A public purchasing office equips technical colleges with desktop computer-controlled engraving machines. Students make nameplates, scales and labels in plastic, brass and aluminium. It buys by tender, takes 150 a year, and expects college technicians to repair them with ordinary tools and standard spares.

The machine must use what colleges own:
- a control box with three 2.5 A stepping-motor drivers, a safety loop that cuts them off, and a 25-pole D-sub cable;
- top-loaded cutters, 4.36 x 165 mm;
- vices and tables held by three M8 screws, two of them 588 mm apart and the third on the centre line 334 mm behind.

Plates are seldom flat, yet the cut must keep its depth. Chips and hands get everywhere. Opening the guard or pressing the stop must halt cutter and axes, with no restart by itself (EN 60204-1).

The maker builds small machine tools. Its lathe takes no shaft over 700 mm, and its foundry sets at most 12 chills in a mould.

| Target | Limit |
|---|---|
| Travel | 610 x 406 x 50 mm |
| Feed, level / vertical | 50 / 20 mm/s |
| Smallest step | 0.02 mm |
| Cutter speed | at least 15,000 rpm |
| Side force at cutter, anywhere | 40 N |
| Force on plate | adjustable 20 to 30 N, or locked |
| Unevenness followed | 2 mm |
| Depth setting | steps of 0.05 mm or finer |
| Work with vice | 20 kg |
| Work surface above vice seats | 100 to 130 mm |
| Space through full travel, guard shut | 1,100 wide, 1,000 deep, 700 high |
| Mass without control box | 80 kg |
| Supply | 230 V; rated 460 W, of which control box 350 W |
| Factory cost | 3,500 dollars |

**Design reasoning**

**Who moves, the plate or the cutter?**

The long travel goes across the machine and the 406 mm front to back. If the table moved, plates that overhang it would sweep too: a 600 mm scale laid front to back takes 600 + 406 = 1,006 mm, over the 1,000 mm allowed. So the deck stands still and a bridge travels over it.

The bridge needs a tie between its feet, to close the frame and take the drive. I pass a flat aluminium tie, 108 x 14 mm, under the deck through a slot in each side. The slots are 596 mm long, which leaves the deck held mainly at its front and rear ends, so its ribs run front to back. If one rib with 100 mm of deck carries all 200 N at the middle of the 640 mm deck, the moment is 32 N m and the stress at its lower edge about 16 MPa. Cast A356 yields at some 80 MPa even untreated.

One ball screw in the middle drives the tie. Two screws would resist racking better, but they cost a second motor, coupling and bearing set. At the end of its travel the cutter is 312 mm off centre. Its 40 N then make 12.5 N m, held by bushes 161 mm apart on two rails: 12.5 / (2 x 0.161) = 39 N each, against a rating of 774 N. One screw will do. The 16 mm rails lie on continuous supports beside the deck and below its top.

Both level axes share one drive: a 16 x 5 ball screw, a pair of angular-contact bearings, a clamp coupling and a 1.2 N m stepper. In half steps it moves 5 / 400 = 0.0125 mm. A feed of 50 mm/s is 600 rpm. A rated thrust of 500 N takes 500 x 0.005 / (2π x 0.9) = 0.44 N m. The moving mass is about 36 kg by estimate, so 1 m/s² and the cutter ask 76 N, and the rest covers wipers and dirt. The cross screw is 816 mm between bearings with a 13 mm root, and buckles above 4 kN; the peak thrust is 1 kN.

The bridge beam is an aluminium extrusion, 23.8 x 148.6 mm, with both 20 mm cross rails screwed to ribs on its back. A fore-and-aft 40 N at mid-span bends it 40 x 802³ / (48 x 69,000 x 96,000) = 0.065 mm, counting only its two 3 mm walls. Twist comes on top and has to be measured.

**A light nose and a heavy motor**

To keep its depth on a bowed plate, the cutter runs inside a nose that rides on the work. The vertical slide must therefore float, and its weight counts. Slide and spindle weigh about 13 N by estimate. A 50 W induction motor with its brake weighs 2.9 kg, or 28 N. Mounted on the slide it would bring the nose to 41 N, past the 30 N limit. So the motor stands on the carriage behind the beam.

Its drive passes under the beam by a 3 mm round belt to a hexagonal countershaft. A bronze pulley rides up and down that shaft with the slide, so the second belt stays level with the spindle. The speed is 2,700 x 80/25 x 33/17 = 16,770 rpm. The price is a 17 mm spindle pulley, small for a 3 mm cord. That belt is a wearing part, and it can be changed with the slide down.

The slide hangs on a yoke driven by a Tr10 x 2 screw. Its lead angle is 4°, below the friction angle of about 9°, so the axis holds without a brake. The motor is a short 0.55 N m stepper, set to 1.5 A.

The yoke lifts the slide, and a 2 N/mm spring between the two presses it down. The spring gives 3 to 23 N over its adjusting screw's 10 mm, so with the slide's weight the nose bears with at least 16 N, and with 2 N more for each millimetre of lift. Run in, the screw also eats into the 4 mm of float: 3 mm remain at a 30 N setting, and none at the end, where it locks. A depth dial of 0.635 mm pitch with 25 divisions sets 0.025 mm at a time.

**Wires above the plate**

A cable loop hung from one column would have some 610 mm of slack at one end of travel and could drop up to 300 mm, and only 174 mm lie between beam and deck. The cross-axis cables therefore run in an energy chain of 38 mm bend radius, 7.6 times a 5 mm cable, in a trough behind the carriage. The other axis has its chain under the deck. The signal plugs have 3, 5 and 6 poles, so that none fits its neighbour's header.

A reed switch on the carriage, worked by a magnet in the hood, the stop button and the selector feed a self-holding contactor. Once dropped, it stays out until someone turns the selector to START. The open hood would also strike the left column near the end of travel, another reason to hold the drives off.

**Casting, plate and sheet at 150 a year**

The base is sand cast in A356 with 9 mm walls. It holds some 11 litres of metal by estimate; in iron it alone would weigh 79 kg. The screw lugs are no thicker than the skirt that feeds them, and a groove thins the front sill. That saves chills; the foundry has to confirm that 12 are enough. Both columns come from one pattern and are machined left or right, which saves a pattern.

The carriage's main parts are milled from 6061 plate and bar. Covers and panels are cut and bent sheet. Hood and end box are ABS from plain two-part tools, and the small shaped parts are printed in PA12. The 800 mm cross rails don't fit the lathe, so their lead-ins are ground; the cross screw, longer still, must be bought with finished ends.

**Closing it up and opening it again**

The tie goes through the slots first, then rails and screw drive. The carriage is threaded onto the beam before the left column closes it. The bridge slides on from the rear and is set square. The nut block is shimmed and tightened last, so it can't force the screw sideways. For service, the bottom cover opens the deck drive, and four screws free the belt tray. Bearings, belts and fasteners are catalogue sizes.

**Check against the brief**

- Travel: met, 610 x 406 x 50 mm between stops.
- Feeds: drives sized for 50 and 20 mm/s; to be tested under load.
- Step: open until the buyer confirms that the control box drives half steps, 0.0125 mm level and 0.005 mm vertical; full steps of 0.025 mm would miss it and call for a 4 mm lead.
- Cutter speed: 16,770 rpm before belt slip; to be tested, and with it whether the motor's 50 W still cut brass at 15,000 rpm.
- Side force: thrust and bushes suffice everywhere, as the lower cross rail takes 40 x 199 / 90 = 88 N on two bushes of 882 N; deflection at the tip to be tested.
- Force on plate: 20 to 30 N can be set, or the float locked, by calculation. A lift of 2 mm adds 4 N, so a bowed plate wants 26 N at most as the setting; to be tested.
- Unevenness: met, 3 mm of float at a 30 N setting, and about 3 mm at the top stop.
- Depth setting: met, 0.025 mm.
- Work with vice: met, 16 MPa in a rib at 20 kg, against 80.
- Work height: met, the nose reaches 93 to 143 mm above the seats.
- Space: met, 972 wide, 871 deep and 608 high. Swinging the hood at the front end takes 920 mm.
- Mass: 68 kg as a first estimate, nearer 75 when added up piece by piece; to be weighed.
- Supply: met by the ratings, 230 V and 350 + 95 + 10 = 455 W for control box, cutter's motor and brake; the mains draw must be measured. The motor gives 50 W at its shaft. One of 110 W and the same efficiency would take 110 x 95 / 50 = 209 W, and pass the limit by 109 W.
- Stop and guard: missed until a coded switch watches the hood. The circuit cuts the cutter's motor and opens the control box's safety loop, and neither comes back by itself. Without a brake the cutter would run on, so its motor has one in its upper end, which a spring applies when the current is cut. The run-down must be timed, and the timing has to show that the cutter stands before a hand can get in past the opening hood. Below the shut hood only the nose surrounds the turning tip; whether that guards it well enough must still be judged. One reed switch can be fooled with a magnet, so conformity is to be assessed. A coded safety switch, which answers only to its own actuator, must replace it before release, elsewhere on the carriage: the lowered slide leaves 60 - 50 = 10 mm above the arm, too little for most of them. Its place, and that of its actuator on the hood, have to be worked out. Whether the carriage's 5-pole plug has enough poles for it must be checked. The model still has the reed switch.
- Hands: open. Nothing keeps them out from between carriage and columns, where a drive can push with 1 kN; a guard or a lower motor current has to be worked out.
- Chips: a skirt round the nose leads them to an extractor's hose, and the level bushes have wipers. Some can still enter by the side slots, so the bare connector board and the mains inlet's live tabs need covers.
- Colleges' own gear: met for vices and tables, with M8 bushes 588 mm apart and 264 + 70 = 334 mm behind, and for cutters, 4.36 mm in a 4.4 mm bore. The buyer has yet to confirm the D-sub's pin layout, and that one driver can be set to 1.5 A.
- Cost: not costed; parts and labour must be added up against the 3,500 dollars. The single deck screw, shared drive and shared column pattern serve it.

Two weak spots remain. The trough hangs from one column, and a 50 N hand on its free end may bend it about 10 mm; that is an estimate to test. The rail pads are the hardest places to feed in the base, so the first casting gets sectioned there.

design.py (build123d, millimetres) builds the pieces and their assembly, and ends with product, the parts list, where each made piece names the folder of its shop programs. Its other words: bodies: what moves as one, the first standing still; joins: how the copies of a body hold; joints: a tree, each at 0 in the pose drawn; stops: copies that meet at the end of a range; couples: gears, screws, belts and cables; springs: their two ends; cables: drawn only; order: each copy with the way it comes from, and how far; show: about six seconds of the product at work; carries: the load of its use; yearly: how many are made in a year; spec: the ratings, loads, sizes and flows of such a product; drives: what moves each axis; tools: tool points with their payload; unit: two parts of one bought reducer or screw; tolerances: datums, sizes and fits that matter, by piece. Part 1 of 5:

FILE: design.py
"""+x is the machine's front, +y its right; the bridge is parked at the rear, the hood open."""

import math
from functools import cache

from build123d import *


UP, DOWN, AHEAD, BACK, RIGHT, LEFT = (0, 0, 1), (0, 0, -1), (1, 0, 0), (-1, 0, 0), (0, 1, 0), (0, -1, 0)
SIDES = (-1, 1)
PITCH = {2.5: 0.45, 3: 0.5, 4: 0.7, 5: 0.8, 6: 1, 8: 1.25}
CLEAR = {2.5: 2.9, 3: 3.4, 4: 4.5, 5: 5.5, 6: 6.6, 8: 9}
COUNTERBORE = {4: 8, 5: 9.5, 6: 11}
INSERT = {3: (4, 4), 4: (5, 6)}  # diameter and length of heat-set inserts
SUNK_HEAD, SINK = 2.24, 0.2  # head of an ISO 10642 screw in diameters, and its depth below the face
CLINCH_FIT = 4  # hole of an M4 clinch stud
LEAD_IN, PRESS, BEARING_PRESS, SLIP = 0.5, 0.02, 0.01, 0.03
DRAFT, MOULD_DRAFT, MOULD_WALL = 1.2, 1, 3
SHIM, HARD_SKIN = 1, 2.5  # nominal thickness of a shim that is chosen at assembly; depth to which shafting is hardened
LEAN = math.tan(math.radians(DRAFT))

Y_RANGE, X_RANGE, Z_RANGE = (-34, 372), (-40, 570), (-50, 0)
FLOAT, HOOD_OPEN = 4, 107

# Base casting
BASE_Z, LEDGE_Z, DECK_Z, WALL = 13, 149, 220, 9
DECK_X, DECK_Y, PLINTH_X, PLINTH_Y = 320, 374, 339, 430
CORNER_R, EDGE_R, BLEND_R = 12, 7, 3
RECESS_Y, RECESS_Z, SILL_X = (62, 322), 32, PLINTH_X + 1
SILL_GROOVE = 7
CHANNEL_X, CHANNEL_Y, CHANNEL_Z, CHANNEL_SLOPE = -58, 80, 206, 28
BUMP_X, BUMP_Y = -338, 36
SLOT_X, SLOT_Z, SLOT_R = 298, (156, 184), 8
PAD_XS, PAD_LENGTH, PAD_Z = (-231, -77, 77, 231), 62, 155
RIB_YS, RIB_Z, RIB = (-255, -135, 135, 255), 187, 7
GUSSET_XS, GUSSET_Z = (-154, 0, 154), 70
RAIL_SEAT_Z, BASE_EARTH_AT = 138, (252, 401)
FLOOR_Z, FOOT_D = 20, 40  # seat of the feet and the bottom cover
FOOT_AT = [(x, s * 399) for x in (-291, 308) for s in SIDES]
FLOOR_SCREW_AT = [(-307, -110), (-307, 90), (325, -110)] + [(s * 190, t * 416) for s in SIDES for t in SIDES]
SCREW_LUG_T = WALL  # the lugs for cover and shelf are as thick as the skirt that feeds them, and are tapped through
DECK_PAD_Z, DECK_PAD_X, DECK_PAD_Y, DECK_PAD_R = 223, (246, 298), (275, 328), 18
DECK_BUSH_AT = [(-70, 0), (264, -294), (264, 294)]
BUSH_D, BUSH_LENGTH = 16, 14
STOP_AT = [(269, -320, 0), (290, -298, 90), (290, 298, 90)]  # x, y, turn
STOP_SIZE = (16, 12, 6)
VEE = [(-84, 22), (-52, 45), (-37, 40), (-40, 26), (-60, 4)]  # one arm of the vice's locating vee
VEE_Z = 221
JAW_PAD_XS, JAW_PAD_LENGTH, JAW_PAD_Y, JAW_PAD_Z = (14, 273), 21, (53, 84), 217
SEAT_PAD_Y, SEAT_PAD_Z, SEAT_HOLE_Y = 27, 209, 42

# Panels, in the planes of the drafted walls
SHEET, BOX_SHEET = 1.5, 1
FRONT_PANEL, FRONT_WINDOW, FRONT_AT = (234, 156), (196, 102), (193, 105)  # the switch box behind it stays 4 below the cross-tie
PANEL_RISE, PANEL_SEAM_YS, PANEL_SEAM = 9, (14, 74), (0.6, 0.3)
PANEL_STUD_AT = [(s * 109, t * 35) for s in SIDES for t in SIDES]
SELECTOR_AT, STOP_BUTTON_AT, BUTTON_HOLE = (-80, 34), (79, 34), 22.3  # IEC 60947-5-1 panel hole
SWITCH_BOX, SWITCH_FLANGE = (200, 110, 54), 18
RELAY_AT, RELAY_PITCH, BOX_EARTH_AT, FRONT_EARTH_AT = (0, -18), 47.6, (-55, -15), (-40, -40)
CONTACTOR_AT, CONTACTOR, CONTACTOR_TERMINAL_AT = (0, 30), (36, 36, 42), [(x, s * 12) for x in (-12, -4, 4, 12) for s in SIDES]
RELAY_STUD_AT = [(x + s * RELAY_PITCH / 2, y) for x, y in (RELAY_AT, CONTACTOR_AT) for s in SIDES]
BOX_GROMMET_AT, GROMMET_HOLE, MAINS_STRIP_AT = [(-78, -32), (-54, -38)], 12, (64, -2)
BOX_GLAND_AT, GLAND_D = [(50, -40), (78, -40)], 12
MAINS_D, CLIP_T, CLIP_REACH = 5, 1.2, 10.5  # a mains cable and its P-clip
REAR_PANEL, REAR_WINDOW, REAR_AT = (226, 94), (196, 66), (215, 82)
REAR_SCREW_AT = [(s * 106, t * 39) for s in SIDES for t in SIDES]
INLET_AT, INLET_CUT, INLET_PITCH, REAR_EARTH_AT = (-66, 8), (27.5, 32), 40, (-66, -22)  # IEC 60320 C14
BOARD, BOARD_AT, BOARD_T, BOARD_GAP = (120, 56), (30, 0), 1.6, 6.5
BOARD_HOLE_AT = [(s * 55, t * 23) for s in SIDES for t in SIDES]
DSUB_CUT, DSUB_PITCH = (41, 11.4), 47.04  # D-subminiature 25
STANDOFF_AT = [(BOARD_AT[0] + x, BOARD_AT[1] + y) for x, y in BOARD_HOLE_AT]
INLET_SCREW_AT = [(INLET_AT[0] + s * INLET_PITCH / 2, INLET_AT[1]) for s in SIDES]
DSUB_SCREW_AT = [(BOARD_AT[0] + s * DSUB_PITCH / 2, BOARD_AT[1]) for s in SIDES]
MOTOR_PLUG_AT, SIGNAL_PLUG_AT = [(x, 18) for x in (-24, 0, 24)], [(x, -19) for x in (-24, 0, 24)]
SIGNAL_POLES, SIGNAL_PITCH = {"Carriage signal plug": 5, "Signal plug": 6, "Y signal plug": 3}, 2.5  # JST XH; the pole counts differ, so that each lead fits its own header only

STANDOFF_LENGTH, RELAY_FOOT, RELAY_TERMINAL_AT = 8, 4, [(s * 22, t * 14) for s in SIDES for t in SIDES]
INLET_TAG_AT, INLET_FLANGE, INLET_DEPTH, JACK_POST = [(-7, 3), (7, 3), (0, 7)], 3, (24, 32), 5
SENSOR, SENSOR_SEAT, FITTING_LENGTH = (28, 12, 7), 3.8, 28
CAPACITOR_CASE, CAPACITOR_REACH, CAPACITOR_EAR = (47, 34, 20), 29.5, 2
POLE_PITCH, POLE_Z, STRIP_WIDTH, STRIP_SEAT = 8, 3.4, 16.5, 6.4
STRIP_HOLE_AT = [(s * POLE_PITCH, 0) for s in SIDES]
MAINS_STRIP_SCREW_AT = [(MAINS_STRIP_AT[0] + x, MAINS_STRIP_AT[1]) for x, _ in STRIP_HOLE_AT]

# Y axis
RAIL_Y, RAIL_Z, RAIL_D, RAIL_LENGTH = 401, 182, 16, 602
SUPPORT = [(22, 0), (22, 6), (14, 6), (5, 14), (5, 20.65), (0, 17.76)]  # half section; its vee takes the rail
TIE_WIDTH, TIE_Y, TIE_Z = 108, 387, (164, 178)
TIE_SCREW_X, TIE_SCREW_Y, TIE_FORK = 34, 382, (38, 330)
TIE_SCREW_AT = [(s * TIE_SCREW_X, t * TIE_SCREW_Y) for t in SIDES for s in SIDES]
Y_SCREW_Z, Y_WALL_X, Y_END_X, Y_MOUNT_Z = 116, -186, 283, 156
Y_BRACKET_X, Y_BRACKET_Y, Y_BRACKET_T, Y_BRACKET_DROP = -299, 58, 9, 32
Y_BRACKET_SCREW_AT = [(x, s * 48) for x in (-291, -267) for s in SIDES]
Y_BRACKET_DOWEL_AT = [(-279, s * 48) for s in SIDES]
Y_SENSOR_X, Y_BUFFER_Z = -259, 147
CHAIN_Y, CHAIN_R, LINK, LINK_WALL, LINK_FLOOR = 328, 55, (30, 52, 20), 6, 3  # energy chain 15 x 40 under the deck
LINK_XS, LINK_SCREW_AT = (-10, -21), [(-5, s * 12) for s in SIDES]  # its end links on the base and on the bridge
LANES, LANE_PITCH, LINK_COMB, TIE_EARTH_AT = 5, 7, 15, (10, 290)
LANE_YS = [(k - (LANES - 1) / 2) * LANE_PITCH for k in range(LANES)]
BASE_LINK_SCREW_AT, TIE_LINK_SCREW_AT = [[(x + u, CHAIN_Y + v) for u, v in LINK_SCREW_AT] for x in LINK_XS]
SHELF, SHELF_LIP = [(-255, 268), (15, 268), (15, 422), (-145, 422), (-255, 358)], 12  # the sheet on which the chain lies
SHELF_Z, SHELF_SCREW_AT, SHELF_CLIP_AT = TIE_Z[0] - 2 * CHAIN_R - LINK[2], [(x, 415) for x in (-130, -20)], [(x, 291) for x in (-235, 0)]
END_BLOCK_Y, END_BODY_Y, END_FLANGE, END_SCREW_Y, END_DOWEL_Y = 40, 20, 12, 32, 12
NUT_BLOCK_X, NUT_BLOCK_Y, NUT_BODY_Y, NUT_FLANGE = (24, 54), 48, 26, 12
NUT_BLOCK_SCREW_AT = [(x, s * 38) for x in (31, 47) for s in SIDES]
NUT_BLOCK_Z, NUT_BLOCK_HOLE = TIE_Z[0] - SHIM, 7  # the block is set sideways in its holes, and in height by its shim

# Screw drive, the same for X and Y
SEAT_WALL, SEAT_LIP, THRUST_BEARING, END_BEARING = 20, 6, (12, 28, 8), (10, 26, 8)
MOUNT_SIDE, MOUNT_LENGTH, MOUNT_BORE, MOUNT_WINDOW = 60, 45, 34, 22
THRUST_PROUD = SEAT_LIP + 2 * THRUST_BEARING[2] - SEAT_WALL  # the outer bearing stands out of the wall, and centres the mount
NEMA_SIDE, NEMA_PITCH, NEMA_PILOT, NEMA_LENGTH, NEMA_FLANGE, NEMA_SHAFT = 56.4, 47.14, 38.1, 56, 5, 6.35  # NEMA 23
Z_NEMA_LENGTH = 41  # the short motor of the Z axis
NEMA_AT = [(s * NEMA_PITCH / 2, t * NEMA_PITCH / 2) for s in SIDES for t in SIDES]
SCREW_D, SCREW_LEAD, JOURNAL, DRIVE_END, END_FLOAT = 16, 5, 24, 11, 2
NUT_D, NUT_LENGTH, NUT_RIM, NUT_CIRCLE, LOCK_NUT = 28, 42, 10, 38, (19, 7)
NUT_AT = [(NUT_CIRCLE / 2 * math.cos(math.radians(a)), NUT_CIRCLE / 2 * math.sin(math.radians(a))) for a in (45, 135, 225, 315)]
COUPLING_D, COUPLING_LENGTH, COUPLING_Z = 25, 25, 11
DOWEL, DIAMOND = (5, 12), (6, 7.8)  # diameter and length of a dowel, and of a diamond pin's head
END_SCREW_AT, END_DOWEL_AT = [[(Y_END_X + SEAT_WALL / 2, s * y) for s in SIDES] for y in (END_SCREW_Y, END_DOWEL_Y)]

# Bridge: x from the columns' middle; a column's y runs outward from its inner face
BRIDGE_X = -168
COLUMN_X, COLUMN_T, COLUMN_Z, COLUMN_R, INNER_R = 64, 35, 542, 6, 4
FOOT_X, FOOT_IN, FOOT_Z, FOOT_TOE_Z, FLARE_Z = 100, 17, (171.5, 206), 180, 247
LUG_X, LUG_IN, LUG_Z = (22, 48), 24, 206.5
Y_BUSH, Y_BUSH_X, Y_LOCK_X = (16, 28, 37), 62, 82
DUCT_X, DUCT_Z, DUCT_DEPTH = 47, (212, 384), 29
HATCH_X, HATCH_Z = 58, (207, 390)
TUNNEL_X, TUNNEL_Z, TUNNEL_DEPTH = 20, (195.5, 216), 20  # way of the cables through the right foot
GROOVE_IN, GUARD_Z, GUARD_T, GUARD_SCREW_AT = 13, 181, 2, [(s * 26.5, -7) for s in SIDES]  # the guard over them
HATCH_SCREW_AT = [(s * 53, z) for s in SIDES for z in (217, 368)]
WELL_X, WELL_Z = 52, (409, 531)  # pocket under the end covers
CONDUIT_Y, CONDUIT_Z, CONDUIT_D = 16, 398, 20
PASS_X, PASS_Z, PASS_WIDTH = -43, (378, 419), 12  # way of the X motor's cable
BEAM_X, BEAM_Z, COVER_T, COVER_R, COVER_BACK = (6, 29.8), (394, 545), 1.2, 4, -24
BEAM_PORT_X, BEAM_DOWEL_ZS, BEAM_WALL = 18, (455, 485), 3
COVER_SCREW_YS = (-380, -130, 130, 380)
X_RAIL_X, X_RAIL_ZS, X_RAIL_D, X_SCREW_Z, X_BUSH = -18, (425, 515), 20, 470, (20, 32, 42)
X_RAIL_LENGTH, X_RAIL_SCREW_YS, RAIL_RIB, RAIL_RIB_X = 800, (-360, -180, 0, 180, 360), 9, -9
CAP_X, CAP_Z, CAP_T, CAP_SCREW_XS, CAP_SCREW_Y = 60, (403, 538), 9, (25, 41), 27
END_BOX_X, END_BOX_Z, END_BOX_DEPTH, END_BOX_SCREW_Y = 63, (405, 535), 91, 7
CONDUIT_SPOT = 2.5  # depth of a spot face
END_BOX_POSTS = [END_BOX_X - MOULD_WALL - MOUNT_SIDE / 2 - s * X_RAIL_X for s in SIDES]
SKIN = 2.5  # wall of the thin covers

# Carriage: x as on the bridge, y from the spindle
HEAD_Y = -258
BLOCK_X, BLOCK_Y, BLOCK_Z, BLOCK_TAB = (-39, 3), (-95, 64), (401, 539), 12
X_BUFFER_AT, X_FLAG_AT, X_FLAG_REACH = (-33, 533), (-51.5, 470), 9  # x, z
RIB_WAY, X_BUSH_YS = 14, (BLOCK_Y[0], BLOCK_Y[1] - X_BUSH[2])
ARM_Z, STRAP_Z, TOP_Z = (381, 389), 548, (545, 556)
MOTOR_Z, ARM_STEP_X = 393, -40  # behind the beam the arm is thicker
ARM = [(-179, -96), (44, -96), (78, -50), (78, 50), (52, 64), (-20, 64), (-42, 76), (-114, 76), (-122, 16), (-179, 16)]
TOP, STRAP_X, STRAP_R = [(-42, -96), (42, -96), (87, -56), (87, 64), (-42, 64)], 34, 6
BAND_X, BAND_Z, SEAM = 38, 524, (1.6, 0.8)  # the strap ends at a seam, and runs on down the left post
POST_X, LEFT_POST_Y, RIGHT_POST_Y = (34, 57), (-90, -52), (44, 64)
POST_SCREW_AT, POST_DOWEL_AT = [(45, -62), (41, 54)], [(41, -80), (51, 54)]
BLOCK_SCREW_AT, BLOCK_DOWEL_AT = [[(BLOCK_X[0] + BLOCK_TAB / 2, y) for y in ys] for ys in ((-80, -16, 52), (-64, 32))]
ARM_HOLE_AT, ARM_HOLE = [(42, 36), (-46, 55)], 11  # way of the leads of the Z and hood switches, with their plugs
TRAY = [(-178, -95), (44, -95), (75, -50), (75, 48), (52, 64), (-100, 64), (-116, 16), (-178, 16)]
TRAY_T, TRAY_DEPTH, TRAY_POST, TRAY_POST_AT = 1.8, 11, 8, [(-62, -79), (20, -76), (16, 47), (-102, 14)]
TRAY_Z, TRAY_SCREW_Z = ARM_Z[0] - TRAY_DEPTH - TRAY_T, ARM_Z[0] - TRAY_POST - TRAY_T  # tray and screws stay above the raised nose
ROD_X, ROD_Y, ROD_D, ROD_SEAT, LOBE_R, Z_BUSH = 74, 47, 12, 6, 13, (12, 21, 30)
ROD_AT = [(ROD_X, s * ROD_Y) for s in SIDES]
MOTOR_AT, MOTOR_D, MOTOR_LENGTH, MOTOR_PILOT, MOTOR_SHAFT, MOTOR_CIRCLE = (-131, -40), 84, 160, 50, 9, 65  # a compact appliance motor, with spigot and hole circle of a B14 face
MOTOR_HOLE_AT = [(s * MOTOR_CIRCLE / 8 ** 0.5, t * MOTOR_CIRCLE / 8 ** 0.5) for s in SIDES for t in SIDES]
MOTOR_SCREW_AT = [(MOTOR_AT[0] + x, MOTOR_AT[1] + y) for x, y in MOTOR_HOLE_AT]
OUTLET_AT, OUTLET_D, OUTLET_PITCH, OUTLETS = (-136, 420), 8.5, 12, (5, 4)  # x, z of the holes that let the motor's air out
MOTOR_BOX_X, MOTOR_BOX_Y, MOTOR_BOX_Z, MOTOR_BOX_BACK, LID_Z = (-179, -85), (-92, 12), 577, 4, 608
MOTOR_PORT_AT = [(x, y) for x in (-172, -92) for y in (-85, 5)]
STAY_AT, STAY_D, STAY_HEAD_X = [(y, 491) for _, y in MOTOR_PORT_AT[:2]], 12, -25  # y, z of the stays between motor box and block
VENTS, VENT_PITCH, VENT_WIDTH, VENT_Z, LID_SEAT = 9, 7, 2.5, 586, 6
TERMINAL_X, TERMINAL_Y, TERMINAL_Z = (-234, -179), (-92, -29), (372, 519)
TERMINAL_POST_AT = [(-223, 391), (-223, 502)]
TERMINAL_SCREW_AT, MOTOR_LEAD_AT, LAP = [(-40, 402), (-75, 500)], (-68, 446), 0.2  # y, z
STRIP_AT, CAPACITOR_AT, HEAD_CLIP_AT, COVER_EARTH_AT = (-58, 484), (-63, 431), (-73.5, 461), (-70, 420)  # y, z
ENTRY_AT, MOTOR_SOCKET_AT, SWITCH_SOCKET_AT = (-208, 468), (-202, 496), [(x, 432) for x in (-222, -207, -192)]  # x, z
MOTOR_SOCKET, SWITCH_SOCKET, SOCKET_DEPTH = (12, 14.5, 45), (8, 10, 34), 10  # thread, and diameter and length with the plug
HEAD_EARTH_AT, STRIP_SCREW_AT = (-75, 474), [(STRIP_AT[0], STRIP_AT[1] + z) for z, _ in STRIP_HOLE_AT]  # y, z
Z_MOTOR_AT, Z_SCREW_AT, COUNTER_AT, COUNTER_D = (-80.5, 44), (52, 18), (52, -7), 8
Z_MOTOR_HOLE = 39.5  # with the play of its screws, the motor shifts to tension the belt
Z_MOTOR_SCREW_AT = [(Z_MOTOR_AT[0] + x, Z_MOTOR_AT[1] + y) for x, y in NEMA_AT]
BELT_Z, CORD, MOTOR_PULLEY_D, COUNTER_PULLEY_D, SLIDING_PULLEY_D = 375.5, 3, 80, 25, 33
COUNTER_HEX, COUNTER_TOP, HEX_PLAY = 10, 510, 0.2
Z_BEARING, COUNTER_BEARING, BEARING_Z, COUNTER_SPAN, TOWER_R, TOWER_LIP = (6, 19, 6), (8, 19, 6), 387, 31, 12.5, 3
LEAD_D, LEAD, LEAD_Z, TOOTHED_D, TOOTHED_Z = 10, 2, (372, 541), 12.73, 372  # Tr10 x 2, GT2 with 20 teeth
TOWER_SCREW_AT, TOE_AT, TOE_R, INNER_RING = [(44, 5.5), (60, 5.5)], [(70, -13), (70, 12)], 6, 11.5
Z_BEARING_Z, COLLAR_BORE = 394, 17
Z_SEAT_Z, COUNTER_SEAT_Z = Z_BEARING_Z + 2 * Z_BEARING[2], BEARING_Z + 2 * COUNTER_BEARING[2] + COUNTER_SPAN
PULLEY_HALF, HUB_SCREW_Z, FLAT = 3.5, 384.5, 0.5
X_SENSOR_AT, Z_SENSOR_AT, Z_FLAG_Z, HOOD_SENSOR_AT = (-84, 470), (45, 520), 527, (74, 34.5)
KNOB_X, KNOB_D, KNOB_SKIRT, KNOB_TOP, KNOB_GAP = 76, 17, 22, 574, 0.7
KNOB_JOURNAL, KNOB_SCREW_Z, STEM, STEM_Z = 10, 564, 4, (468, 569)
SPRING_D, SPRING_WIRE, SPRING_COILS, SPRING_FREE, SPRING_Z, SPRING_PIN = 10, 0.9, 4.5, 22.5, (499, 515), 7.5  # 2 N/mm
ADJUST, ADJUST_THREAD, ADJUST_COLLAR = 5, 10, (13, 2)  # the pressure screw goes so far up and down from the middle

# Cable way of the X axis: an energy chain 10 x 20 in a trough behind the carriage
X_CHAIN_X, X_CHAIN_R, X_LINK, X_LINK_WALL, X_LINK_COMB = -284, 38, (24, 27, 15), 3.5, 7.5
X_LINK_YS, X_LINK_SCREW_AT, X_LANE_YS = (10, 14), [(0, 0), (-8, 0)], LANE_YS[1:-1]  # its end links on the bridge and on the carriage
TROUGH_X, TROUGH_LEFT, TROUGH_Z, TROUGH_RIM_Z, TROUGH_RISE_Y = (-301.5, -239.5), -45, 376, 400, (200, 385)
TROUGH_NOTCH_Y, TROUGH_NOTCH_Z, TROUGH_FLANGE, TROUGH_SCREW_X = 310, (382, 410), 19.5, -228
TROUGH_REAR_Z, TROUGH_REAR_SCREW_ZS = 445, (428, 440)  # the rear wall is the lower one, to clear the brake's punch
CHAIN_ARM_X, CHAIN_ARM_Z, CHAIN_ARM_T = (TROUGH_X[0] + SHEET, -48), (423, 463), 10  # flat bar 40 x 10
CHAIN_ARM_SCREW_X, CHAIN_ARM_SCREW_ZS, REBATE_DEPTH, REBATE_PLAY, REBATE_R = -54, (431, 455), 1.5, 0.5, 4.5  # its seat in the right column
CHAIN_ARM_Y = (RAIL_Y + REBATE_DEPTH - CHAIN_ARM_T, RAIL_Y + REBATE_DEPTH)
REBATE_X, REBATE_Z = (-COLUMN_X - 2 * REBATE_R, CHAIN_ARM_X[1] + REBATE_R), (CHAIN_ARM_Z[0] - REBATE_PLAY, CHAIN_ARM_Z[1] + REBATE_PLAY)
CONDUIT_X, CONDUIT_R, CONDUIT_END_Y, CONDUIT_CLIP_YS, CONDUIT_CLIP_Z = -255, 130, 50, (70, 270), 18
BRACKET_X, BRACKET_TOP_Z, BRACKET_LIP, BRACKET_Z = (-298, -184), 485, 14, TROUGH_Z + 2 * X_CHAIN_R
BRACKET_STUD_AT, ENTRY_HOLE = [(x, 477) for x in (-225, -191)], 20  # x, z
TROUGH_LINK_SCREW_AT, BRACKET_LINK_SCREW_AT = [[(X_CHAIN_X + v, y - u) for u, v in X_LINK_SCREW_AT] for y in X_LINK_YS]
CONDUIT_CLIP_AT = [(CONDUIT_X, y) for y in CONDUIT_CLIP_YS]

# Z slide
SLIDE_Z, NOSE_BLOCK_Z, TUBE_R, WEB_X = (449, 538), 481, 13.5, (68, 87)
NOSE_BLOCK = [(110, 22), (122, 10)]
CLAMP_X, CLAMP_ZS, CLAMP_R, CLAMP_WIDTH, SLIT = 90, (474, 524), 5, 21, 1.5
EAR_X, EAR_Y, EAR_T, YOKE_X, YOKE_T, TONGUE_R = 45, (3, 33), 6, (36.5, 67), 10, 8
YOKE_Z = (SLIDE_Z[1] - EAR_T - YOKE_T, SLIDE_Z[1] - EAR_T)
LIFT_NUT, LIFT_PITCH, FLOAT_PITCH = (14, 6, 15), 22, 20  # body, flange and length of the lead nut
LIFT_SCREW_AT = [(Z_SCREW_AT[0] + x, Z_SCREW_AT[1]) for x in (-LIFT_PITCH / 2, LIFT_PITCH / 2)]
FLOAT_SCREW_AT = [(Z_SCREW_AT[0], Z_SCREW_AT[1] + y) for y in (-FLOAT_PITCH / 2, FLOAT_PITCH / 2)]
WINDOW_Y, WINDOW_R, LEDGE_R, LEDGE_LIP, PULLEY_BEARING = (-23, 16), 6.5, 15, 1.5, (15, 24, 5)
PULLEY_BEARING_Z = SPRING_Z[0] - LEDGE_LIP - 2 * PULLEY_BEARING[2]
LOCK_Z, CUTTER_R = 466, 8.5

# Spindle, about its own axis
SPINDLE_X, QUILL_D, QUILL_Z, QUILL_FLANGE = 100, 28, (389, 486), 31
SPINDLE_BEARING, SPINDLE_BEARING_ZS, WAVE = (10, 19, 5), (389, 481), (15.3, 18.6, 1, 0.25)  # wave washer: bore, diameter, height, sheet
QUILL_THREAD, QUILL_NECK, DIAL_THREAD, DIAL_PITCH = 27, 25, 24, 0.635
QUILL_BORE, SPACER_D, NECK_Z, RING_THREAD_Z = 15, 12.7, 399, 434
RING_D, RING_Z, DIAL_D, DIAL_Z, DIAL_TICKS = 35, (408, 449), 32, (379, 397), 25
TICK_R, TICK_DEPTH, TICK_LENGTH = 1.6, 0.6, 10
POINTER_TURN, POINTER_ARC, POINTER_ZS, POINTER_R, POINTER_BOSS = 35, 80, (403.5, 392.5), (16.5, 20.5), 21
SKIRT_R, SKIRT_Z, SPOUT, SPOUT_R, SPOUT_TURN, SPOUT_TOP = 19, (369, 378), (10, 13), 23, 40, 401
SHAFT_Z, SHAFT_BORE, PULLEY_Z, PULLEY_D, SPINDLE_BELT_Z = (386.5, 496), 5, (486, 507), 17, 503.5
CUTTER_D, CUTTER_LENGTH, TIP_Z = 4.36, 165, 365.7  # 11/64 x 6 1/2 inch top-loading cutter
CUTTER_BORE, GUIDE_D, GUIDE_LENGTH, PULLEY_PILOT, RUN_OUT = 4.4, 7, 14, 3, 1
NOSE_Z, NOSE_D, NOSE_TIP, CHIP_HOLE, CHIP_Z = 366, 22, 5, 4.5, 369.7
NOSE_THREAD, DIAL_FLOOR_Z, KNOB_THREAD, KNOB_Z = 12, 385, 8, (500, 513)

# Hood, shut, about the left rod
HOOD_X, HOOD_Y, HOOD_Z, HOOD_BAND_Z = 13.5, (-12, 118), (385, 544), (439, 493)
HOOD_BAND, HOOD_RIM, HOOD_CORNER, HOOD_R = (65, 87, 65), (50, 72, 34), 50, 6  # x of left corner, front, right corner; angle of the corner facets
HOOD_LEFT_X, HOOD_NOTCH, HOOD_RIDGE_Y, HOOD_RIDGE_Z = 22, (5.5, 412, 521), (36, 68), 550
EYE_R, HEEL_Y, HEEL_Z, MAGNET_Z, MAGNET_BOSS, MAGNET_CORE = 9.5, 14, 389.5, 394, 4.5, 62

BRIDGE = Pos(BRIDGE_X, 0, 0)
HEAD = BRIDGE * Pos(0, HEAD_Y, 0)
SPINDLE = HEAD * Pos(SPINDLE_X, 0, 0)
COLUMN = {1: BRIDGE * Pos(0, RAIL_Y, 0), -1: BRIDGE * Pos(0, -RAIL_Y, 0) * Rot(0, 0, 180)}
QUILL = SPINDLE * Rot(0, 0, POINTER_TURN)
HOOD = HEAD * Pos(ROD_X, -ROD_Y, 0) * Rot(0, 0, -HOOD_OPEN)


def wall_frame(side, y, z):
    """A frame on the drafted front (1) or rear (-1) wall: z points out, y up."""
    return Plane((side * (DECK_X + (DECK_Z - z) * LEAN), y, z), (0, side, 0), (side, 0, LEAN)).location


FRONT, REAR = wall_frame(1, *FRONT_AT), wall_frame(-1, *REAR_AT)


# ---------------------------------------------------------------- features that many pieces share

def place(way, point, x_dir=None):
    return Plane(origin=point, x_dir=x_dir, z_dir=way).location


def facing(way, points):
    """Locations on a face that looks that way."""
    return Locations(*[place(way, p) for p in points])


def at_z(points, z):
    return [(p[0], p[1], z) for p in points]


def middle(span):
    return (span[0] + span[1]) / 2


def across(half):
    return (-half, half)


def mirrored(half):
    """A symmetric outline from its half on the side of +y."""
    return [(x, -y) for x, y in half[::-1] if y] + list(half)


class Span(BaseSketchObject):
    """A rectangle between two pairs of limits."""

    def __init__(self, us, vs, r=0, mode=Mode.ADD):
        face = Face.make_rect(abs(us[1] - us[0]), abs(vs[1] - vs[0]))
        super().__init__(Pos(middle(us), middle(vs)) * (face.fillet_2d(r, face.vertices()) if r else face), mode=mode)


class Outline(BaseSketchObject):
    """A polygon, its corners rounded by r."""

    def __init__(self, points, r=0, mode=Mode.ADD):
        face = Face(Wire.make_polygon(points))
        super().__init__(face.fillet_2d(r, face.vertices()) if r else face, mode=mode)


class Slab(BasePartObject):
    """A block between three pairs of limits."""

    def __init__(self, xs, ys, zs, mode=Mode.ADD):
        spans = xs, ys, zs
        super().__init__(Solid.make_box(*[abs(b - a) for a, b in spans], Plane([min(s) for s in spans])), mode=mode)


class Turned(BasePartObject):
    """A half section of (diameter, z) points, revolved about z."""

    def __init__(self, section, mode=Mode.ADD):
        super().__init__(Solid.revolve(Face(Wire.make_polygon([(d / 2, 0, z) for d, z in section])), 360, Axis.Z), mode=mode)


class Drafted(BasePartObject):
    """A cast or moulded prism whose face lies at z, and which widens by the draft toward its root."""

    def __init__(self, sketch, z, root, mode=Mode.ADD, angle=DRAFT):
        prisms = [Solid.extrude(Pos(0, 0, z) * face, (0, 0, root - z)) for face in sketch.faces()]
        neutral = Plane((0, 0, z), z_dir=(0, 0, z - root))
        super().__init__(Compound([p.draft([f for f in p.faces() if abs(f.normal_at().Z) < 0.5], neutral, angle) for p in prisms]), mode=mode)


class Bore(Turned):
    """A flat-bottomed or through hole; one that takes a fit has a lead-in."""

    def __init__(self, d, depth, lead=0):
        mouth = [(d + 2 * lead, 0), (d, -lead)] if lead else [(d, 0)]
        super().__init__([(0, 0), *mouth, (d, -depth), (0, -depth)], Mode.SUBTRACT)


class Blind(Turned):
    """A hole that ends in the drill's point; a tapped one has its pilot drilled further."""

    def __init__(self, d, depth, pilot=0, further=0, lead=0):
        mouth = [(d + 2 * lead, 0), (d, -lead)] if lead else [(d, 0)]
        step = [(pilot, -depth), (pilot, -depth - further)] if pilot else []
        super().__init__([(0, 0), *mouth, (d, -depth), *step, (0, -depth - further - (pilot or d) / 2 / math.tan(math.radians(70)))], Mode.SUBTRACT)


def tapped(d, depth):
    Blind(d, depth, round(d - PITCH[d], 2), 2 * PITCH[d])


def sunk_hole(d, depth, sink=SINK):
    Bore(CLEAR[d], depth, (SUNK_HEAD * d - CLEAR[d]) / 2 + sink)


def dowel_hole(tight=-SLIP, d=DOWEL[0]):
    Blind(d - tight, DOWEL[1] / 2 + 2, lead=0.3)


def bearing_seat(d):
    """The seat of a screw's bearings in a wall, open to the outside, with a lip behind."""
    Bore(d, SEAT_WALL - SEAT_LIP, LEAD_IN)
    Bore(d - 4, SEAT_WALL)


def folded(points, t, r):
    """The section of a strip that is bent at the corners of its middle line."""
    with BuildSketch() as section:
        with BuildLine():
            FilletPolyline(*points, radius=r + t / 2)
        trace(line_width=t)
    return section.sketch


def cut_round(sketch, r):
    """An outline with the inside corners that a cutter leaves."""
    with BuildSketch() as rounded:
        add(sketch)
        offset(amount=r)
        offset(amount=-r)
    return rounded.sketch


def inside_edges(part):
    """The sharp edges that a casting wants blended."""
    found = {}
    for face in part.faces():
        for edge in face.edges():
            found.setdefault(edge, []).append(face)
    sharp = [(e, e @ 0.5, f[0].normal_at(e @ 0.5), f[1].normal_at(e @ 0.5)) for e, f in found.items() if len(f) == 2]
    return [e for e, p, a, b in sharp if a.dot(b) < 0.9 and part.is_inside(p + (a - b) * 0.2)]


def level(shape, z):
    """The edges that lie at one height."""
    return [e for e in shape.edges() if abs(e.bounding_box().min.Z - z) + abs(e.bounding_box().max.Z - z) < 0.01]


# ---------------------------------------------------------------- base

def channel(wall):
    """The trough for the vice, or the swelling that it makes under the deck."""
    rise = DECK_Z - CHANNEL_Z
    with BuildPart() as trough:
        for z, grow in ((CHANNEL_Z - wall, wall / 4), (DECK_Z + rise - wall, wall / 4 + 2 * CHANNEL_SLOPE)):
            with BuildSketch(Plane.XY.offset(z)):
                Span((CHANNEL_X - grow, 2 * PLINTH_X + grow), across(CHANNEL_Y + grow), 8 + grow)
        loft(ruled=True)
        fillet(trough.faces().sort_by(Axis.Z)[0].edges(), 10)
    return trough.part


def base_form(wall):
    """The stepped base as one solid; with a wall, the room inside it."""
    bottom, beyond = BASE_Z - wall, -DECK_X - 60
    corner, edge = (CORNER_R, EDGE_R) if not wall else (EDGE_R, BLEND_R + 1)
    with BuildPart() as plinth:
        with BuildSketch(mode=Mode.PRIVATE) as plan:
            Span((beyond - 10, PLINTH_X - wall), across(PLINTH_Y - wall))
            fillet(plan.vertices().group_by(Axis.X)[-1], corner)
            Span((DECK_X - 30, 2 * PLINTH_X), (RECESS_Y[0] - wall, RECESS_Y[1] + wall), mode=Mode.SUBTRACT)
            fillet([v for v in plan.vertices().group_by(Axis.X)[-1] if 0 < v.Y < DECK_Y], edge + 1)
        Drafted(plan.sketch, LEDGE_Z - wall, bottom)
        fillet([e for e in level(plinth, LEDGE_Z - wall) if e.center().X > beyond], edge)
    with BuildPart() as form:
        with BuildSketch(mode=Mode.PRIVATE) as plan:
            Span((beyond, DECK_X - wall + wall * LEAN), across(DECK_Y - wall))
            fillet(plan.vertices().group_by(Axis.X)[-1], corner)
        Drafted(plan.sketch, DECK_Z - wall, bottom)
        add(channel(wall), mode=Mode.SUBTRACT)
        fillet([e for e in level(form, DECK_Z - wall) if abs(e.center().Y) < 2 * CHANNEL_Y and e.center().X > beyond + 1], 10)
        rim = [e for e in form.edges() if e.bounding_box().min.Z > CHANNEL_Z - wall - 1 and e.center().X > beyond + 1]
        fillet([e for e in rim if abs(e.center().Y) > DECK_Y - wall - corner or e.bounding_box().min.X > DECK_X - wall - 1], edge)
        add(plinth.part)
        split(bisect_by=Plane(REAR).offset(-wall), keep=Keep.BOTTOM)
        fillet(inside_edges(form.part), BLEND_R)
        fillet([e for e in form.faces().sort_by(Axis.X)[0].edges() if e.center().Z > bottom + 1], edge - 1)
    return form.part


def deck_pads():
    """Sketch and height of each machined pad on top of the base."""
    with BuildSketch() as corners:
        Span(DECK_PAD_X, [-y for y in DECK_PAD_Y])
        Span(DECK_PAD_X, (DECK_PAD_Y[0], 2 * DECK_BUSH_AT[2][1] - DECK_PAD_Y[0]))
        fillet(corners.vertices().group_by(Axis.X)[0].sort_by(Axis.Y)[1:], DECK_PAD_R)
        fillet([v for v in corners.vertices() if v.X > DECK_PAD_X[1] - 1 or v.Y < 1 - DECK_PAD_Y[1]], 3)
    with BuildSketch() as centre:
        with Locations(DECK_BUSH_AT[0]):
            Circle(BUSH_D - 1)
    with BuildSketch() as vee:
        Outline([(x, -y) for x, y in VEE[-2::-1]] + VEE, 2)
    with BuildSketch() as jaws:
        for x in JAW_PAD_XS:
            for s in SIDES:
                Span((x - JAW_PAD_LENGTH / 2, x + JAW_PAD_LENGTH / 2), [s * y for y in JAW_PAD_Y], 2)
    with BuildSketch() as seats:
        for x in JAW_PAD_XS:
            for s in SIDES:
                Span((x - JAW_PAD_LENGTH / 2 + 1, x + JAW_PAD_LENGTH / 2 - 1), (s * SEAT_PAD_Y, s * (JAW_PAD_Y[0] + 5)), 2)
    with BuildSketch() as rails:
        for x in PAD_XS:
            for s in SIDES:
                Span((x - PAD_LENGTH / 2, x + PAD_LENGTH / 2), (s * (DECK_Y - 3), s * (RAIL_Y + SUPPORT[0][0])), 2)
    return [(corners.sketch, DECK_PAD_Z, 5), (centre.sketch, DECK_PAD_Z, 19), (vee.sketch, VEE_Z, 17), (jaws.sketch, JAW_PAD_Z, 13), (seats.sketch, SEAT_PAD_Z, 5), (rails.sketch, PAD_Z, 8)]


def under_pads():
    """Sketch and level of each machined pad inside the base, and how far up it reaches."""
    with BuildSketch() as drive:
        with Locations(Y_BRACKET_DOWEL_AT):
            SlotOverall(39, 15)
        with Locations((Y_END_X + SEAT_WALL / 2, 0)):
            SlotOverall(2 * END_BLOCK_Y, 15, rotation=90)
    with BuildSketch() as feet:
        for x, y in FOOT_AT:
            Span((x - math.copysign(12, x), x + math.copysign(29, x)), (y - math.copysign(12, y), y + math.copysign(29, y)), 7)
    with BuildSketch() as cover:
        with Locations(FLOOR_SCREW_AT):
            Circle(12)
    with BuildSketch() as rails:
        with Locations([(x, s * RAIL_Y) for x in PAD_XS for s in SIDES] + [BASE_EARTH_AT]):
            Circle(7)
    with BuildSketch() as shelf:
        with Locations(SHELF_SCREW_AT):
            Circle(12)
    return [(drive.sketch, Y_MOUNT_Z, DECK_Z - WALL + 2), (feet.sketch, FLOOR_Z, FLOOR_Z + 24), (cover.sketch, FLOOR_Z, FLOOR_Z + SCREW_LUG_T),
            (rails.sketch, RAIL_SEAT_Z, LEDGE_Z - 4), (shelf.sketch, SHELF_Z, SHELF_Z + SCREW_LUG_T)]


@cache
def base_outside(stock=0):
    with BuildPart() as outside:
        add(base_form(0))
        with BuildPart() as sill:  # floor of the recess
            with BuildSketch(mode=Mode.PRIVATE) as plan:
                Span((DECK_X - 5, SILL_X), (RECESS_Y[0] - 10, RECESS_Y[1] + 10))
            Drafted(plan.sketch, RECESS_Z, BASE_Z)
            fillet(level(sill, RECESS_Z), BLEND_R)
        with BuildPart() as bump:  # room for the Y motor
            with BuildSketch(mode=Mode.PRIVATE) as plan:
                Span((BUMP_X, -DECK_X + 30), across(BUMP_Y), EDGE_R)
            Drafted(plan.sketch, DECK_Z, BASE_Z)
            fillet([e for e in level(bump, DECK_Z) if e.center().X < -DECK_X + 29], BLEND_R + 1)
            Slab((-DECK_X + 6, 0), across(2 * BUMP_Y), (0, 2 * DECK_Z), mode=Mode.SUBTRACT)
        for sketch, z, height in deck_pads():
            Drafted(sketch, z + stock, z - height)
    return outside.part


@cache
def base_room(stock=0):
    """What the core leaves hollow: the inside, the side slots and the panel windows."""
    with BuildPart() as room:
        add(base_form(WALL))
        with BuildSketch(mode=Mode.PRIVATE) as plan:
            Span((BUMP_X + WALL, -DECK_X + 30), across(BUMP_Y - WALL), BLEND_R + 1)
        Drafted(plan.sketch, DECK_Z - WALL, BASE_Z - WALL)
        with BuildPart() as relief:  # a groove from below keeps the sill's walls even
            with BuildSketch(mode=Mode.PRIVATE) as plan:
                Span((SILL_X - WALL - SILL_GROOVE, SILL_X - WALL), RECESS_Y, BLEND_R)
            Drafted(plan.sketch, RECESS_Z - WALL, BASE_Z - WALL)
            fillet(level(relief, RECESS_Z - WALL), BLEND_R - 0.5)
        for sketch, z, root in under_pads():
            Drafted(sketch, z - stock, root, Mode.SUBTRACT)
        root, ceiling = RIB / 2 + (DECK_Z - WALL - RIB_Z) * LEAN, DECK_Z - WALL
        with BuildSketch(Plane.YZ):  # ribs
            with BuildSketch(mode=Mode.PRIVATE) as rib:
                Outline([(y, z) for z, y in mirrored([(RIB_Z, RIB / 2), (ceiling, root), (ceiling, root + 2 * BLEND_R), (DECK_Z, root + 2 * BLEND_R)])])
                fillet([v for v in rib.vertices() if abs(v.X) < root + 1], BLEND_R - 0.5)
            with Locations([(y, 0) for y in RIB_YS]):
                add(rib.sketch)
        extrude(amount=DECK_X, both=True, mode=Mode.SUBTRACT)
        with BuildSketch(mode=Mode.PRIVATE) as bosses:
            with Locations(DECK_BUSH_AT):
                Circle(BUSH_D - 3)
        Drafted(bosses.sketch, DECK_PAD_Z - BUSH_LENGTH - 4, DECK_Z, Mode.SUBTRACT)
        for x in GUSSET_XS:
            for s in SIDES:
                for z, reach, t in ((GUSSET_Z, PLINTH_Y - 4, RIB), (LEDGE_Z - 4, DECK_Y, RIB + 3)):
                    with BuildSketch(Plane.XY.offset(z)):
                        Span((x - t / 2, x + t / 2), (s * reach, s * PLINTH_Y))
                loft(ruled=True, mode=Mode.SUBTRACT)
        for s in SIDES:
            with BuildSketch(Plane.XZ.offset(s * (DECK_Y + 2.5))):
                Span(across(SLOT_X), SLOT_Z, SLOT_R)
            extrude(amount=-s * 2 * WALL)
        for frame, window in ((FRONT, FRONT_WINDOW), (REAR, REAR_WINDOW)):
            with BuildSketch(Plane(frame)):
                RectangleRounded(*window, EDGE_R)
            extrude(amount=-2 * WALL)
    return room.part


@cache
def make_base():
    with BuildPart() as base:
        add(base_outside())
        add(base_room(), mode=Mode.SUBTRACT)
        with facing(UP, at_z(DECK_BUSH_AT, DECK_PAD_Z)):
            Bore(BUSH_D, DECK_PAD_Z - RIB_Z, LEAD_IN)
        with facing(UP, at_z(STOP_AT, DECK_PAD_Z)):
            Bore(5, DECK_PAD_Z - RIB_Z)
        with facing(UP, [(x, s * SEAT_HOLE_Y, SEAT_PAD_Z) for x in JAW_PAD_XS for s in SIDES]):
            Bore(5, SEAT_PAD_Z - RIB_Z)
        with facing(UP, [(x, s * RAIL_Y, PAD_Z) for x in PAD_XS for s in SIDES]):
            Bore(CLEAR[5], PAD_Z - RAIL_SEAT_Z)
        with facing(DOWN, at_z(FOOT_AT, FLOOR_Z)):
            Bore(8, 25)
        with facing(DOWN, at_z(FLOOR_SCREW_AT, FLOOR_Z) + at_z(SHELF_SCREW_AT, SHELF_Z)):
            Bore(4, SCREW_LUG_T)
        with facing(DOWN, [(*BASE_EARTH_AT, RAIL_SEAT_Z)]):
            tapped(4, 9)
        with facing(DOWN, at_z(Y_BRACKET_SCREW_AT + END_SCREW_AT, Y_MOUNT_Z)):
            tapped(6, 16)
        with facing(DOWN, at_z(Y_BRACKET_DOWEL_AT[:1] + END_DOWEL_AT, Y_MOUNT_Z)):
            dowel_hole()
        with facing(DOWN, at_z(Y_BRACKET_DOWEL_AT[1:], Y_MOUNT_Z)):
            dowel_hole(d=DIAMOND[0])
        with Locations([FRONT * Pos(p) for p in PANEL_STUD_AT]):
            Bore(CLEAR[5], WALL + 1)
        with Locations([REAR * Pos(p) for p in REAR_SCREW_AT]):
            Bore(4, WALL + 1)
    return base.part


def make_deck_bush():
    """Knurled, and pressed into the deck."""
    with BuildPart() as bush:
        d = BUSH_D + 0.04
        Turned([(8, 0), (d, 0), (d, LEAD_IN - BUSH_LENGTH), (d - 2 * LEAD_IN, -BUSH_LENGTH), (8, -BUSH_LENGTH)])
    return bush.part


def make_table_stop():
    with BuildPart() as stop:
        with BuildSketch():
            RectangleRounded(*STOP_SIZE[:2], 1)
            Circle(CLEAR[5] / 2, mode=Mode.SUBTRACT)
        extrude(amount=STOP_SIZE[2])
    return stop.part


def make_bottom_cover():
    with BuildPart() as cover:
        with BuildSketch(Plane.XY.offset(FLOOR_Z)):
            front, side, notch = PLINTH_X - WALL + 1, PLINTH_Y - WALL + 1, DECK_X - WALL
            y0, y1 = RECESS_Y[0] - 12, RECESS_Y[1] + 12
            Outline([(-notch - 2, -side), (front, -side), (front, y0), (notch, y0), (notch, y1), (front, y1), (front, side), (-notch - 2, side)], 8)
            for x, y in FOOT_AT:
                Span((x - math.copysign(FOOT_D / 2 + 2, x), 2 * x), (y - math.copysign(FOOT_D / 2 + 2, y), 2 * y), FOOT_D / 2, mode=Mode.SUBTRACT)
            with Locations(FLOOR_SCREW_AT):
                Circle(CLEAR[4] / 2, mode=Mode.SUBTRACT)
            with Locations((Y_BRACKET_X + 30, 0), (DECK_X - 40, FRONT_AT[0])):
                with GridLocations(0, 12, 1, 7):
                    SlotOverall(50, 4, mode=Mode.SUBTRACT)
        extrude(amount=-BOX_SHEET)
    return cover.part

def make_front_panel():
    with BuildPart() as panel:
        with BuildSketch():
            with Locations((0, PANEL_RISE)):
                RectangleRounded(*FRONT_PANEL, 3)
            for points, d in (([SELECTOR_AT, STOP_BUTTON_AT], BUTTON_HOLE), (PANEL_STUD_AT + [FRONT_EARTH_AT], CLINCH_FIT)):
                with Locations(points):
                    Circle(d / 2, mode=Mode.SUBTRACT)
        extrude(amount=SHEET)
        for y in PANEL_SEAM_YS:
            Slab(across(FRONT_PANEL[0] / 2), (y - PANEL_SEAM[0] / 2, y + PANEL_SEAM[0] / 2), (SHEET - PANEL_SEAM[1], SHEET), mode=Mode.SUBTRACT)
    return panel.part


def make_switch_box():
    """Shields the mains parts behind the front panel."""
    t = BOX_SHEET
    x, y, floor = SWITCH_BOX[0] / 2 - t / 2, SWITCH_BOX[1] / 2 - t / 2, t / 2 - SWITCH_BOX[2]
    with BuildPart() as box:
        with BuildSketch(Plane.XZ):
            add(folded([(-x - SWITCH_FLANGE, -t / 2), (-x, -t / 2), (-x, floor), (x, floor), (x, -t / 2), (x + SWITCH_FLANGE, -t / 2)], t, t))
        extrude(amount=y - 3 * t, both=True)
        with BuildSketch(Plane.YZ):
            add(folded([(-y, -t), (-y, floor), (y, floor), (y, -t)], t, t))
        extrude(amount=x - 3 * t, both=True)
        with facing(UP, at_z(PANEL_STUD_AT, 0)):
            Bore(CLEAR[5], t)
        for points, d in ((RELAY_STUD_AT + [BOX_EARTH_AT], CLINCH_FIT), (BOX_GROMMET_AT, GROMMET_HOLE), (BOX_GLAND_AT, GLAND_D + 0.2), (MAINS_STRIP_SCREW_AT, CLEAR[2.5])):
            with facing(DOWN, at_z(points, -SWITCH_BOX[2])):
                Bore(d, t)
    return box.part


def make_rear_panel():
    with BuildPart() as panel:
        with BuildSketch():
            RectangleRounded(*REAR_PANEL, 3)
            for points, d in ((REAR_SCREW_AT, CLEAR[4]), ([REAR_EARTH_AT], CLINCH_FIT), (STANDOFF_AT, 4.2), (INLET_SCREW_AT, CLEAR[3]), (DSUB_SCREW_AT, 3.1)):
                with Locations(points):
                    Circle(d / 2, mode=Mode.SUBTRACT)
            for point, size, r in ((INLET_AT, INLET_CUT, 1.5), (BOARD_AT, DSUB_CUT, 3.4)):
                with Locations(point):
                    RectangleRounded(*size, r, mode=Mode.SUBTRACT)
        extrude(amount=SHEET)
    return panel.part


def make_connector_board():
    """Spreads the control cable over the plugs of motors and switches."""
    with BuildPart() as board:
        with BuildSketch():
            Rectangle(*BOARD)
            with Locations(BOARD_HOLE_AT):
                Circle(1.6, mode=Mode.SUBTRACT)
            with Locations(MOTOR_PLUG_AT), GridLocations(3.96, 0, 4, 1):  # JST VH
                Circle(0.85, mode=Mode.SUBTRACT)
        extrude(amount=BOARD_T)
    return board.part


# ---------------------------------------------------------------- Y axis

def make_rail_support():
    with BuildPart() as support:
        with BuildSketch(Plane.YZ):
            Outline(SUPPORT + [(-y, z) for y, z in SUPPORT[-2::-1]])
        extrude(amount=RAIL_LENGTH / 2, both=True)
        with facing(DOWN, [(x, 0, 0) for x in PAD_XS]):
            Bore(CLEAR[5], RAIL_Z - PAD_Z)
    return support.part


def rod(d, z0, z1):
    """A ground shaft with a lead-in at both ends."""
    Turned([(0, z0), (d - 2 * LEAD_IN, z0), (d, z0 + LEAD_IN), (d, z1 - LEAD_IN), (d - 2 * LEAD_IN, z1), (0, z1)])


def rail_hole(depth):
    """A clearance hole through the hard skin of a rail, and a thread in its soft core."""
    tapped(5, depth)
    Blind(CLEAR[5], HARD_SKIN)


def make_y_rail():
    with BuildPart() as rail:
        rod(RAIL_D, *across(RAIL_LENGTH / 2))
        with facing(AHEAD, [(RAIL_D / 2, 0, z) for z in PAD_XS]):
            rail_hole(11)
    return rail.part


def make_cross_tie():
    with BuildPart() as tie:
        with BuildSketch(Plane.XY.offset(TIE_Z[0])):
            Span(across(TIE_WIDTH / 2), across(TIE_Y))
            for s in SIDES:  # the cables rise through these forks
                Span(across(TIE_FORK[0] / 2), (s * TIE_FORK[1], s * (TIE_Y + 20)), 10, mode=Mode.SUBTRACT)
        extrude(amount=TIE_Z[1] - TIE_Z[0])
        with facing(DOWN, at_z(TIE_SCREW_AT + NUT_BLOCK_SCREW_AT, TIE_Z[0])):
            Bore(5, TIE_Z[1] - TIE_Z[0])
        with facing(DOWN, at_z(TIE_LINK_SCREW_AT + [TIE_EARTH_AT], TIE_Z[0])):
            Bore(4, TIE_Z[1] - TIE_Z[0])
    return tie.part


def make_chain_shelf():
    """Carries the lower run of the energy chain, and the clips of the inlet's lead.."""
    t, (rear, inner), (front, outer) = SHEET, SHELF[0], SHELF[2]
    with BuildPart() as shelf:
        with BuildSketch(Plane.YZ.offset(rear)):
            add(folded([(inner + t / 2, SHELF_Z + SHELF_LIP), (inner + t / 2, SHELF_Z - t / 2), (outer, SHELF_Z - t / 2)], t, t))
        extrude(amount=front - rear)
        with BuildSketch(Plane.XY.offset(SHELF_Z)):
            Outline([*SHELF[3:], (rear, outer)])
        extrude(amount=t, both=True, mode=Mode.SUBTRACT)
        with facing(UP, at_z(SHELF_SCREW_AT + BASE_LINK_SCREW_AT + SHELF_CLIP_AT, SHELF_Z)):
            Bore(CLEAR[4], t)
    return shelf.part


def make_cable_guard():
    """Holds the cables against the right foot, clear of the base, where they rise out of its slot.."""
    t, outer, half = GUARD_T, 0.5 - LUG_IN, LUG_X[0] - 1.5
    with BuildPart() as guard:
        with BuildSketch(Plane.YZ):
            Span((outer, outer + t), (GUARD_Z, LUG_Z + t), 0.9)
            Span((outer + 1, -1), (LUG_Z, LUG_Z + t))
        extrude(amount=half, both=True)
        with BuildSketch(Plane.XY.offset(LUG_Z)):
            with Locations((0, GUARD_SCREW_AT[0][1])):
                RectangleRounded(2 * GUARD_SCREW_AT[1][0] + 9, 10, 3)
        extrude(amount=t)
        with Locations([(x + LANE_PITCH / 2, 0, 0) for x in LANE_YS[:-1]]):
            Slab(across(0.8), (outer + 1, -GROOVE_IN - 1), (GUARD_Z + 1, TUNNEL_Z[0]))
        with facing(UP, at_z(GUARD_SCREW_AT, LUG_Z + t)):
            Bore(CLEAR[3], t)
    return guard.part


def hanger(xs, flange_y, body_y, top, flange, bottom):
    """A T-shaped block that hangs by its flange."""
    with BuildSketch(Plane.YZ.offset(xs[0])) as section:
        Span(across(flange_y), (top - flange, top))
        Span(across(body_y), (bottom, top))
        fillet([v for v in section.vertices() if abs(abs(v.X) - body_y) < 0.01 and v.Y > bottom], 4.5)
    return extrude(section.sketch, xs[1] - xs[0], mode=Mode.PRIVATE)


def make_nut_block():
    with BuildPart() as block:
        add(hanger(NUT_BLOCK_X, NUT_BLOCK_Y, NUT_BODY_Y, NUT_BLOCK_Z, NUT_FLANGE, Y_SCREW_Z - NUT_BODY_Y))
        with facing(AHEAD, [(NUT_BLOCK_X[1], 0, Y_SCREW_Z)]):
            Bore(NUT_D + 0.04, NUT_LENGTH, LEAD_IN)
        with facing(AHEAD, [(NUT_BLOCK_X[1], y, Y_SCREW_Z + z) for y, z in NUT_AT]):
            tapped(5, 12)
        with facing(UP, at_z(NUT_BLOCK_SCREW_AT, NUT_BLOCK_Z)):
            Bore(NUT_BLOCK_HOLE, NUT_FLANGE)
    return block.part


def make_nut_block_shim():
    """Cut in steps of thickness."""
    with BuildPart() as shim:
        with BuildSketch(Plane.XY.offset(NUT_BLOCK_Z)):
            Span(NUT_BLOCK_X, across(NUT_BLOCK_Y), 2)
            with Locations(NUT_BLOCK_SCREW_AT):
                Circle(NUT_BLOCK_HOLE / 2, mode=Mode.SUBTRACT)
        extrude(amount=SHIM)
    return shim.part


def make_y_bracket():
    """Carries the thrust bearings and the motor of the Y screw."""
    outer, under = Y_WALL_X - SEAT_WALL, Y_MOUNT_Z - Y_BRACKET_T
    with BuildPart() as bracket:
        with BuildSketch(Plane.XZ):
            Span((Y_BRACKET_X, Y_WALL_X), (under, Y_MOUNT_Z))
            Span((outer, Y_WALL_X), (Y_SCREW_Z - Y_BRACKET_DROP, Y_MOUNT_Z))
        extrude(amount=Y_BRACKET_Y, both=True)
        with facing(BACK, [(outer, 0, Y_SCREW_Z)]):
            bearing_seat(THRUST_BEARING[1])
        with facing(AHEAD, [(Y_WALL_X, y, Y_SCREW_Z + z) for y, z in NEMA_AT]):
            Bore(5, SEAT_WALL)
        with facing(AHEAD, [(Y_WALL_X, 0, Y_BUFFER_Z)]):
            tapped(4, 11)
        for points, d, lead in ((Y_BRACKET_SCREW_AT, CLEAR[6], 0), (Y_BRACKET_DOWEL_AT, DOWEL[0] - PRESS, 0.3), ([(Y_SENSOR_X, 0)], 3, 0)):
            with facing(UP, at_z(points, Y_MOUNT_Z)):
                Bore(d, Y_BRACKET_T, lead)
    return bracket.part


def make_end_block():
    """Carries the floating bearing of the Y screw."""
    with BuildPart() as block:
        add(hanger((Y_END_X, Y_END_X + SEAT_WALL), END_BLOCK_Y, END_BODY_Y, Y_MOUNT_Z, END_FLANGE, Y_SCREW_Z - END_BODY_Y))
        with facing(AHEAD, [(Y_END_X + SEAT_WALL, 0, Y_SCREW_Z)]):
            bearing_seat(END_BEARING[1])
        with facing(AHEAD, [(Y_END_X + SEAT_WALL, 0, Y_BUFFER_Z)]):
            Bore(4, SEAT_WALL)
        with facing(UP, at_z(END_SCREW_AT, Y_MOUNT_Z)):
            Bore(CLEAR[6], END_FLANGE)
        with facing(UP, at_z(END_DOWEL_AT, Y_MOUNT_Z)):
            dowel_hole(PRESS)
    return block.part


def make_motor_mount():
    """It seats flat on the wall, and shuts in the thrust bearings over a shim that is peeled to their preload."""
    with BuildPart() as mount:
        with BuildSketch():
            RectangleRounded(MOUNT_SIDE, MOUNT_SIDE, 3)
        extrude(amount=MOUNT_LENGTH)
        with facing(UP, [(0, 0, MOUNT_LENGTH)]):
            Bore(NEMA_PILOT + 0.05, 3, LEAD_IN)
            Bore(MOUNT_BORE, MOUNT_LENGTH - THRUST_PROUD - SHIM - SEAT_LIP)
            Bore(THRUST_BEARING[1] - 4, MOUNT_LENGTH)
        with facing(DOWN, [(0, 0, 0)]):
            Bore(THRUST_BEARING[1] + 0.02, THRUST_PROUD + SHIM, 0.3)
        with facing(UP, at_z(NEMA_AT, MOUNT_LENGTH)):
            Bore(CLEAR[5], MOUNT_LENGTH)
        with BuildSketch(Plane.XZ):
            with Locations((0, COUPLING_Z + COUPLING_LENGTH / 2)):
                RectangleRounded(MOUNT_WINDOW, MOUNT_WINDOW + 2, 4.5)
        extrude(amount=MOUNT_SIDE, both=True, mode=Mode.SUBTRACT)
        for s in SIDES:
            with facing((s, 0, 0), [(s * MOUNT_SIDE / 2, 0, COLUMN_T - SEAT_WALL + END_BOX_SCREW_Y)]):
                tapped(4, 9)
    return mount.part
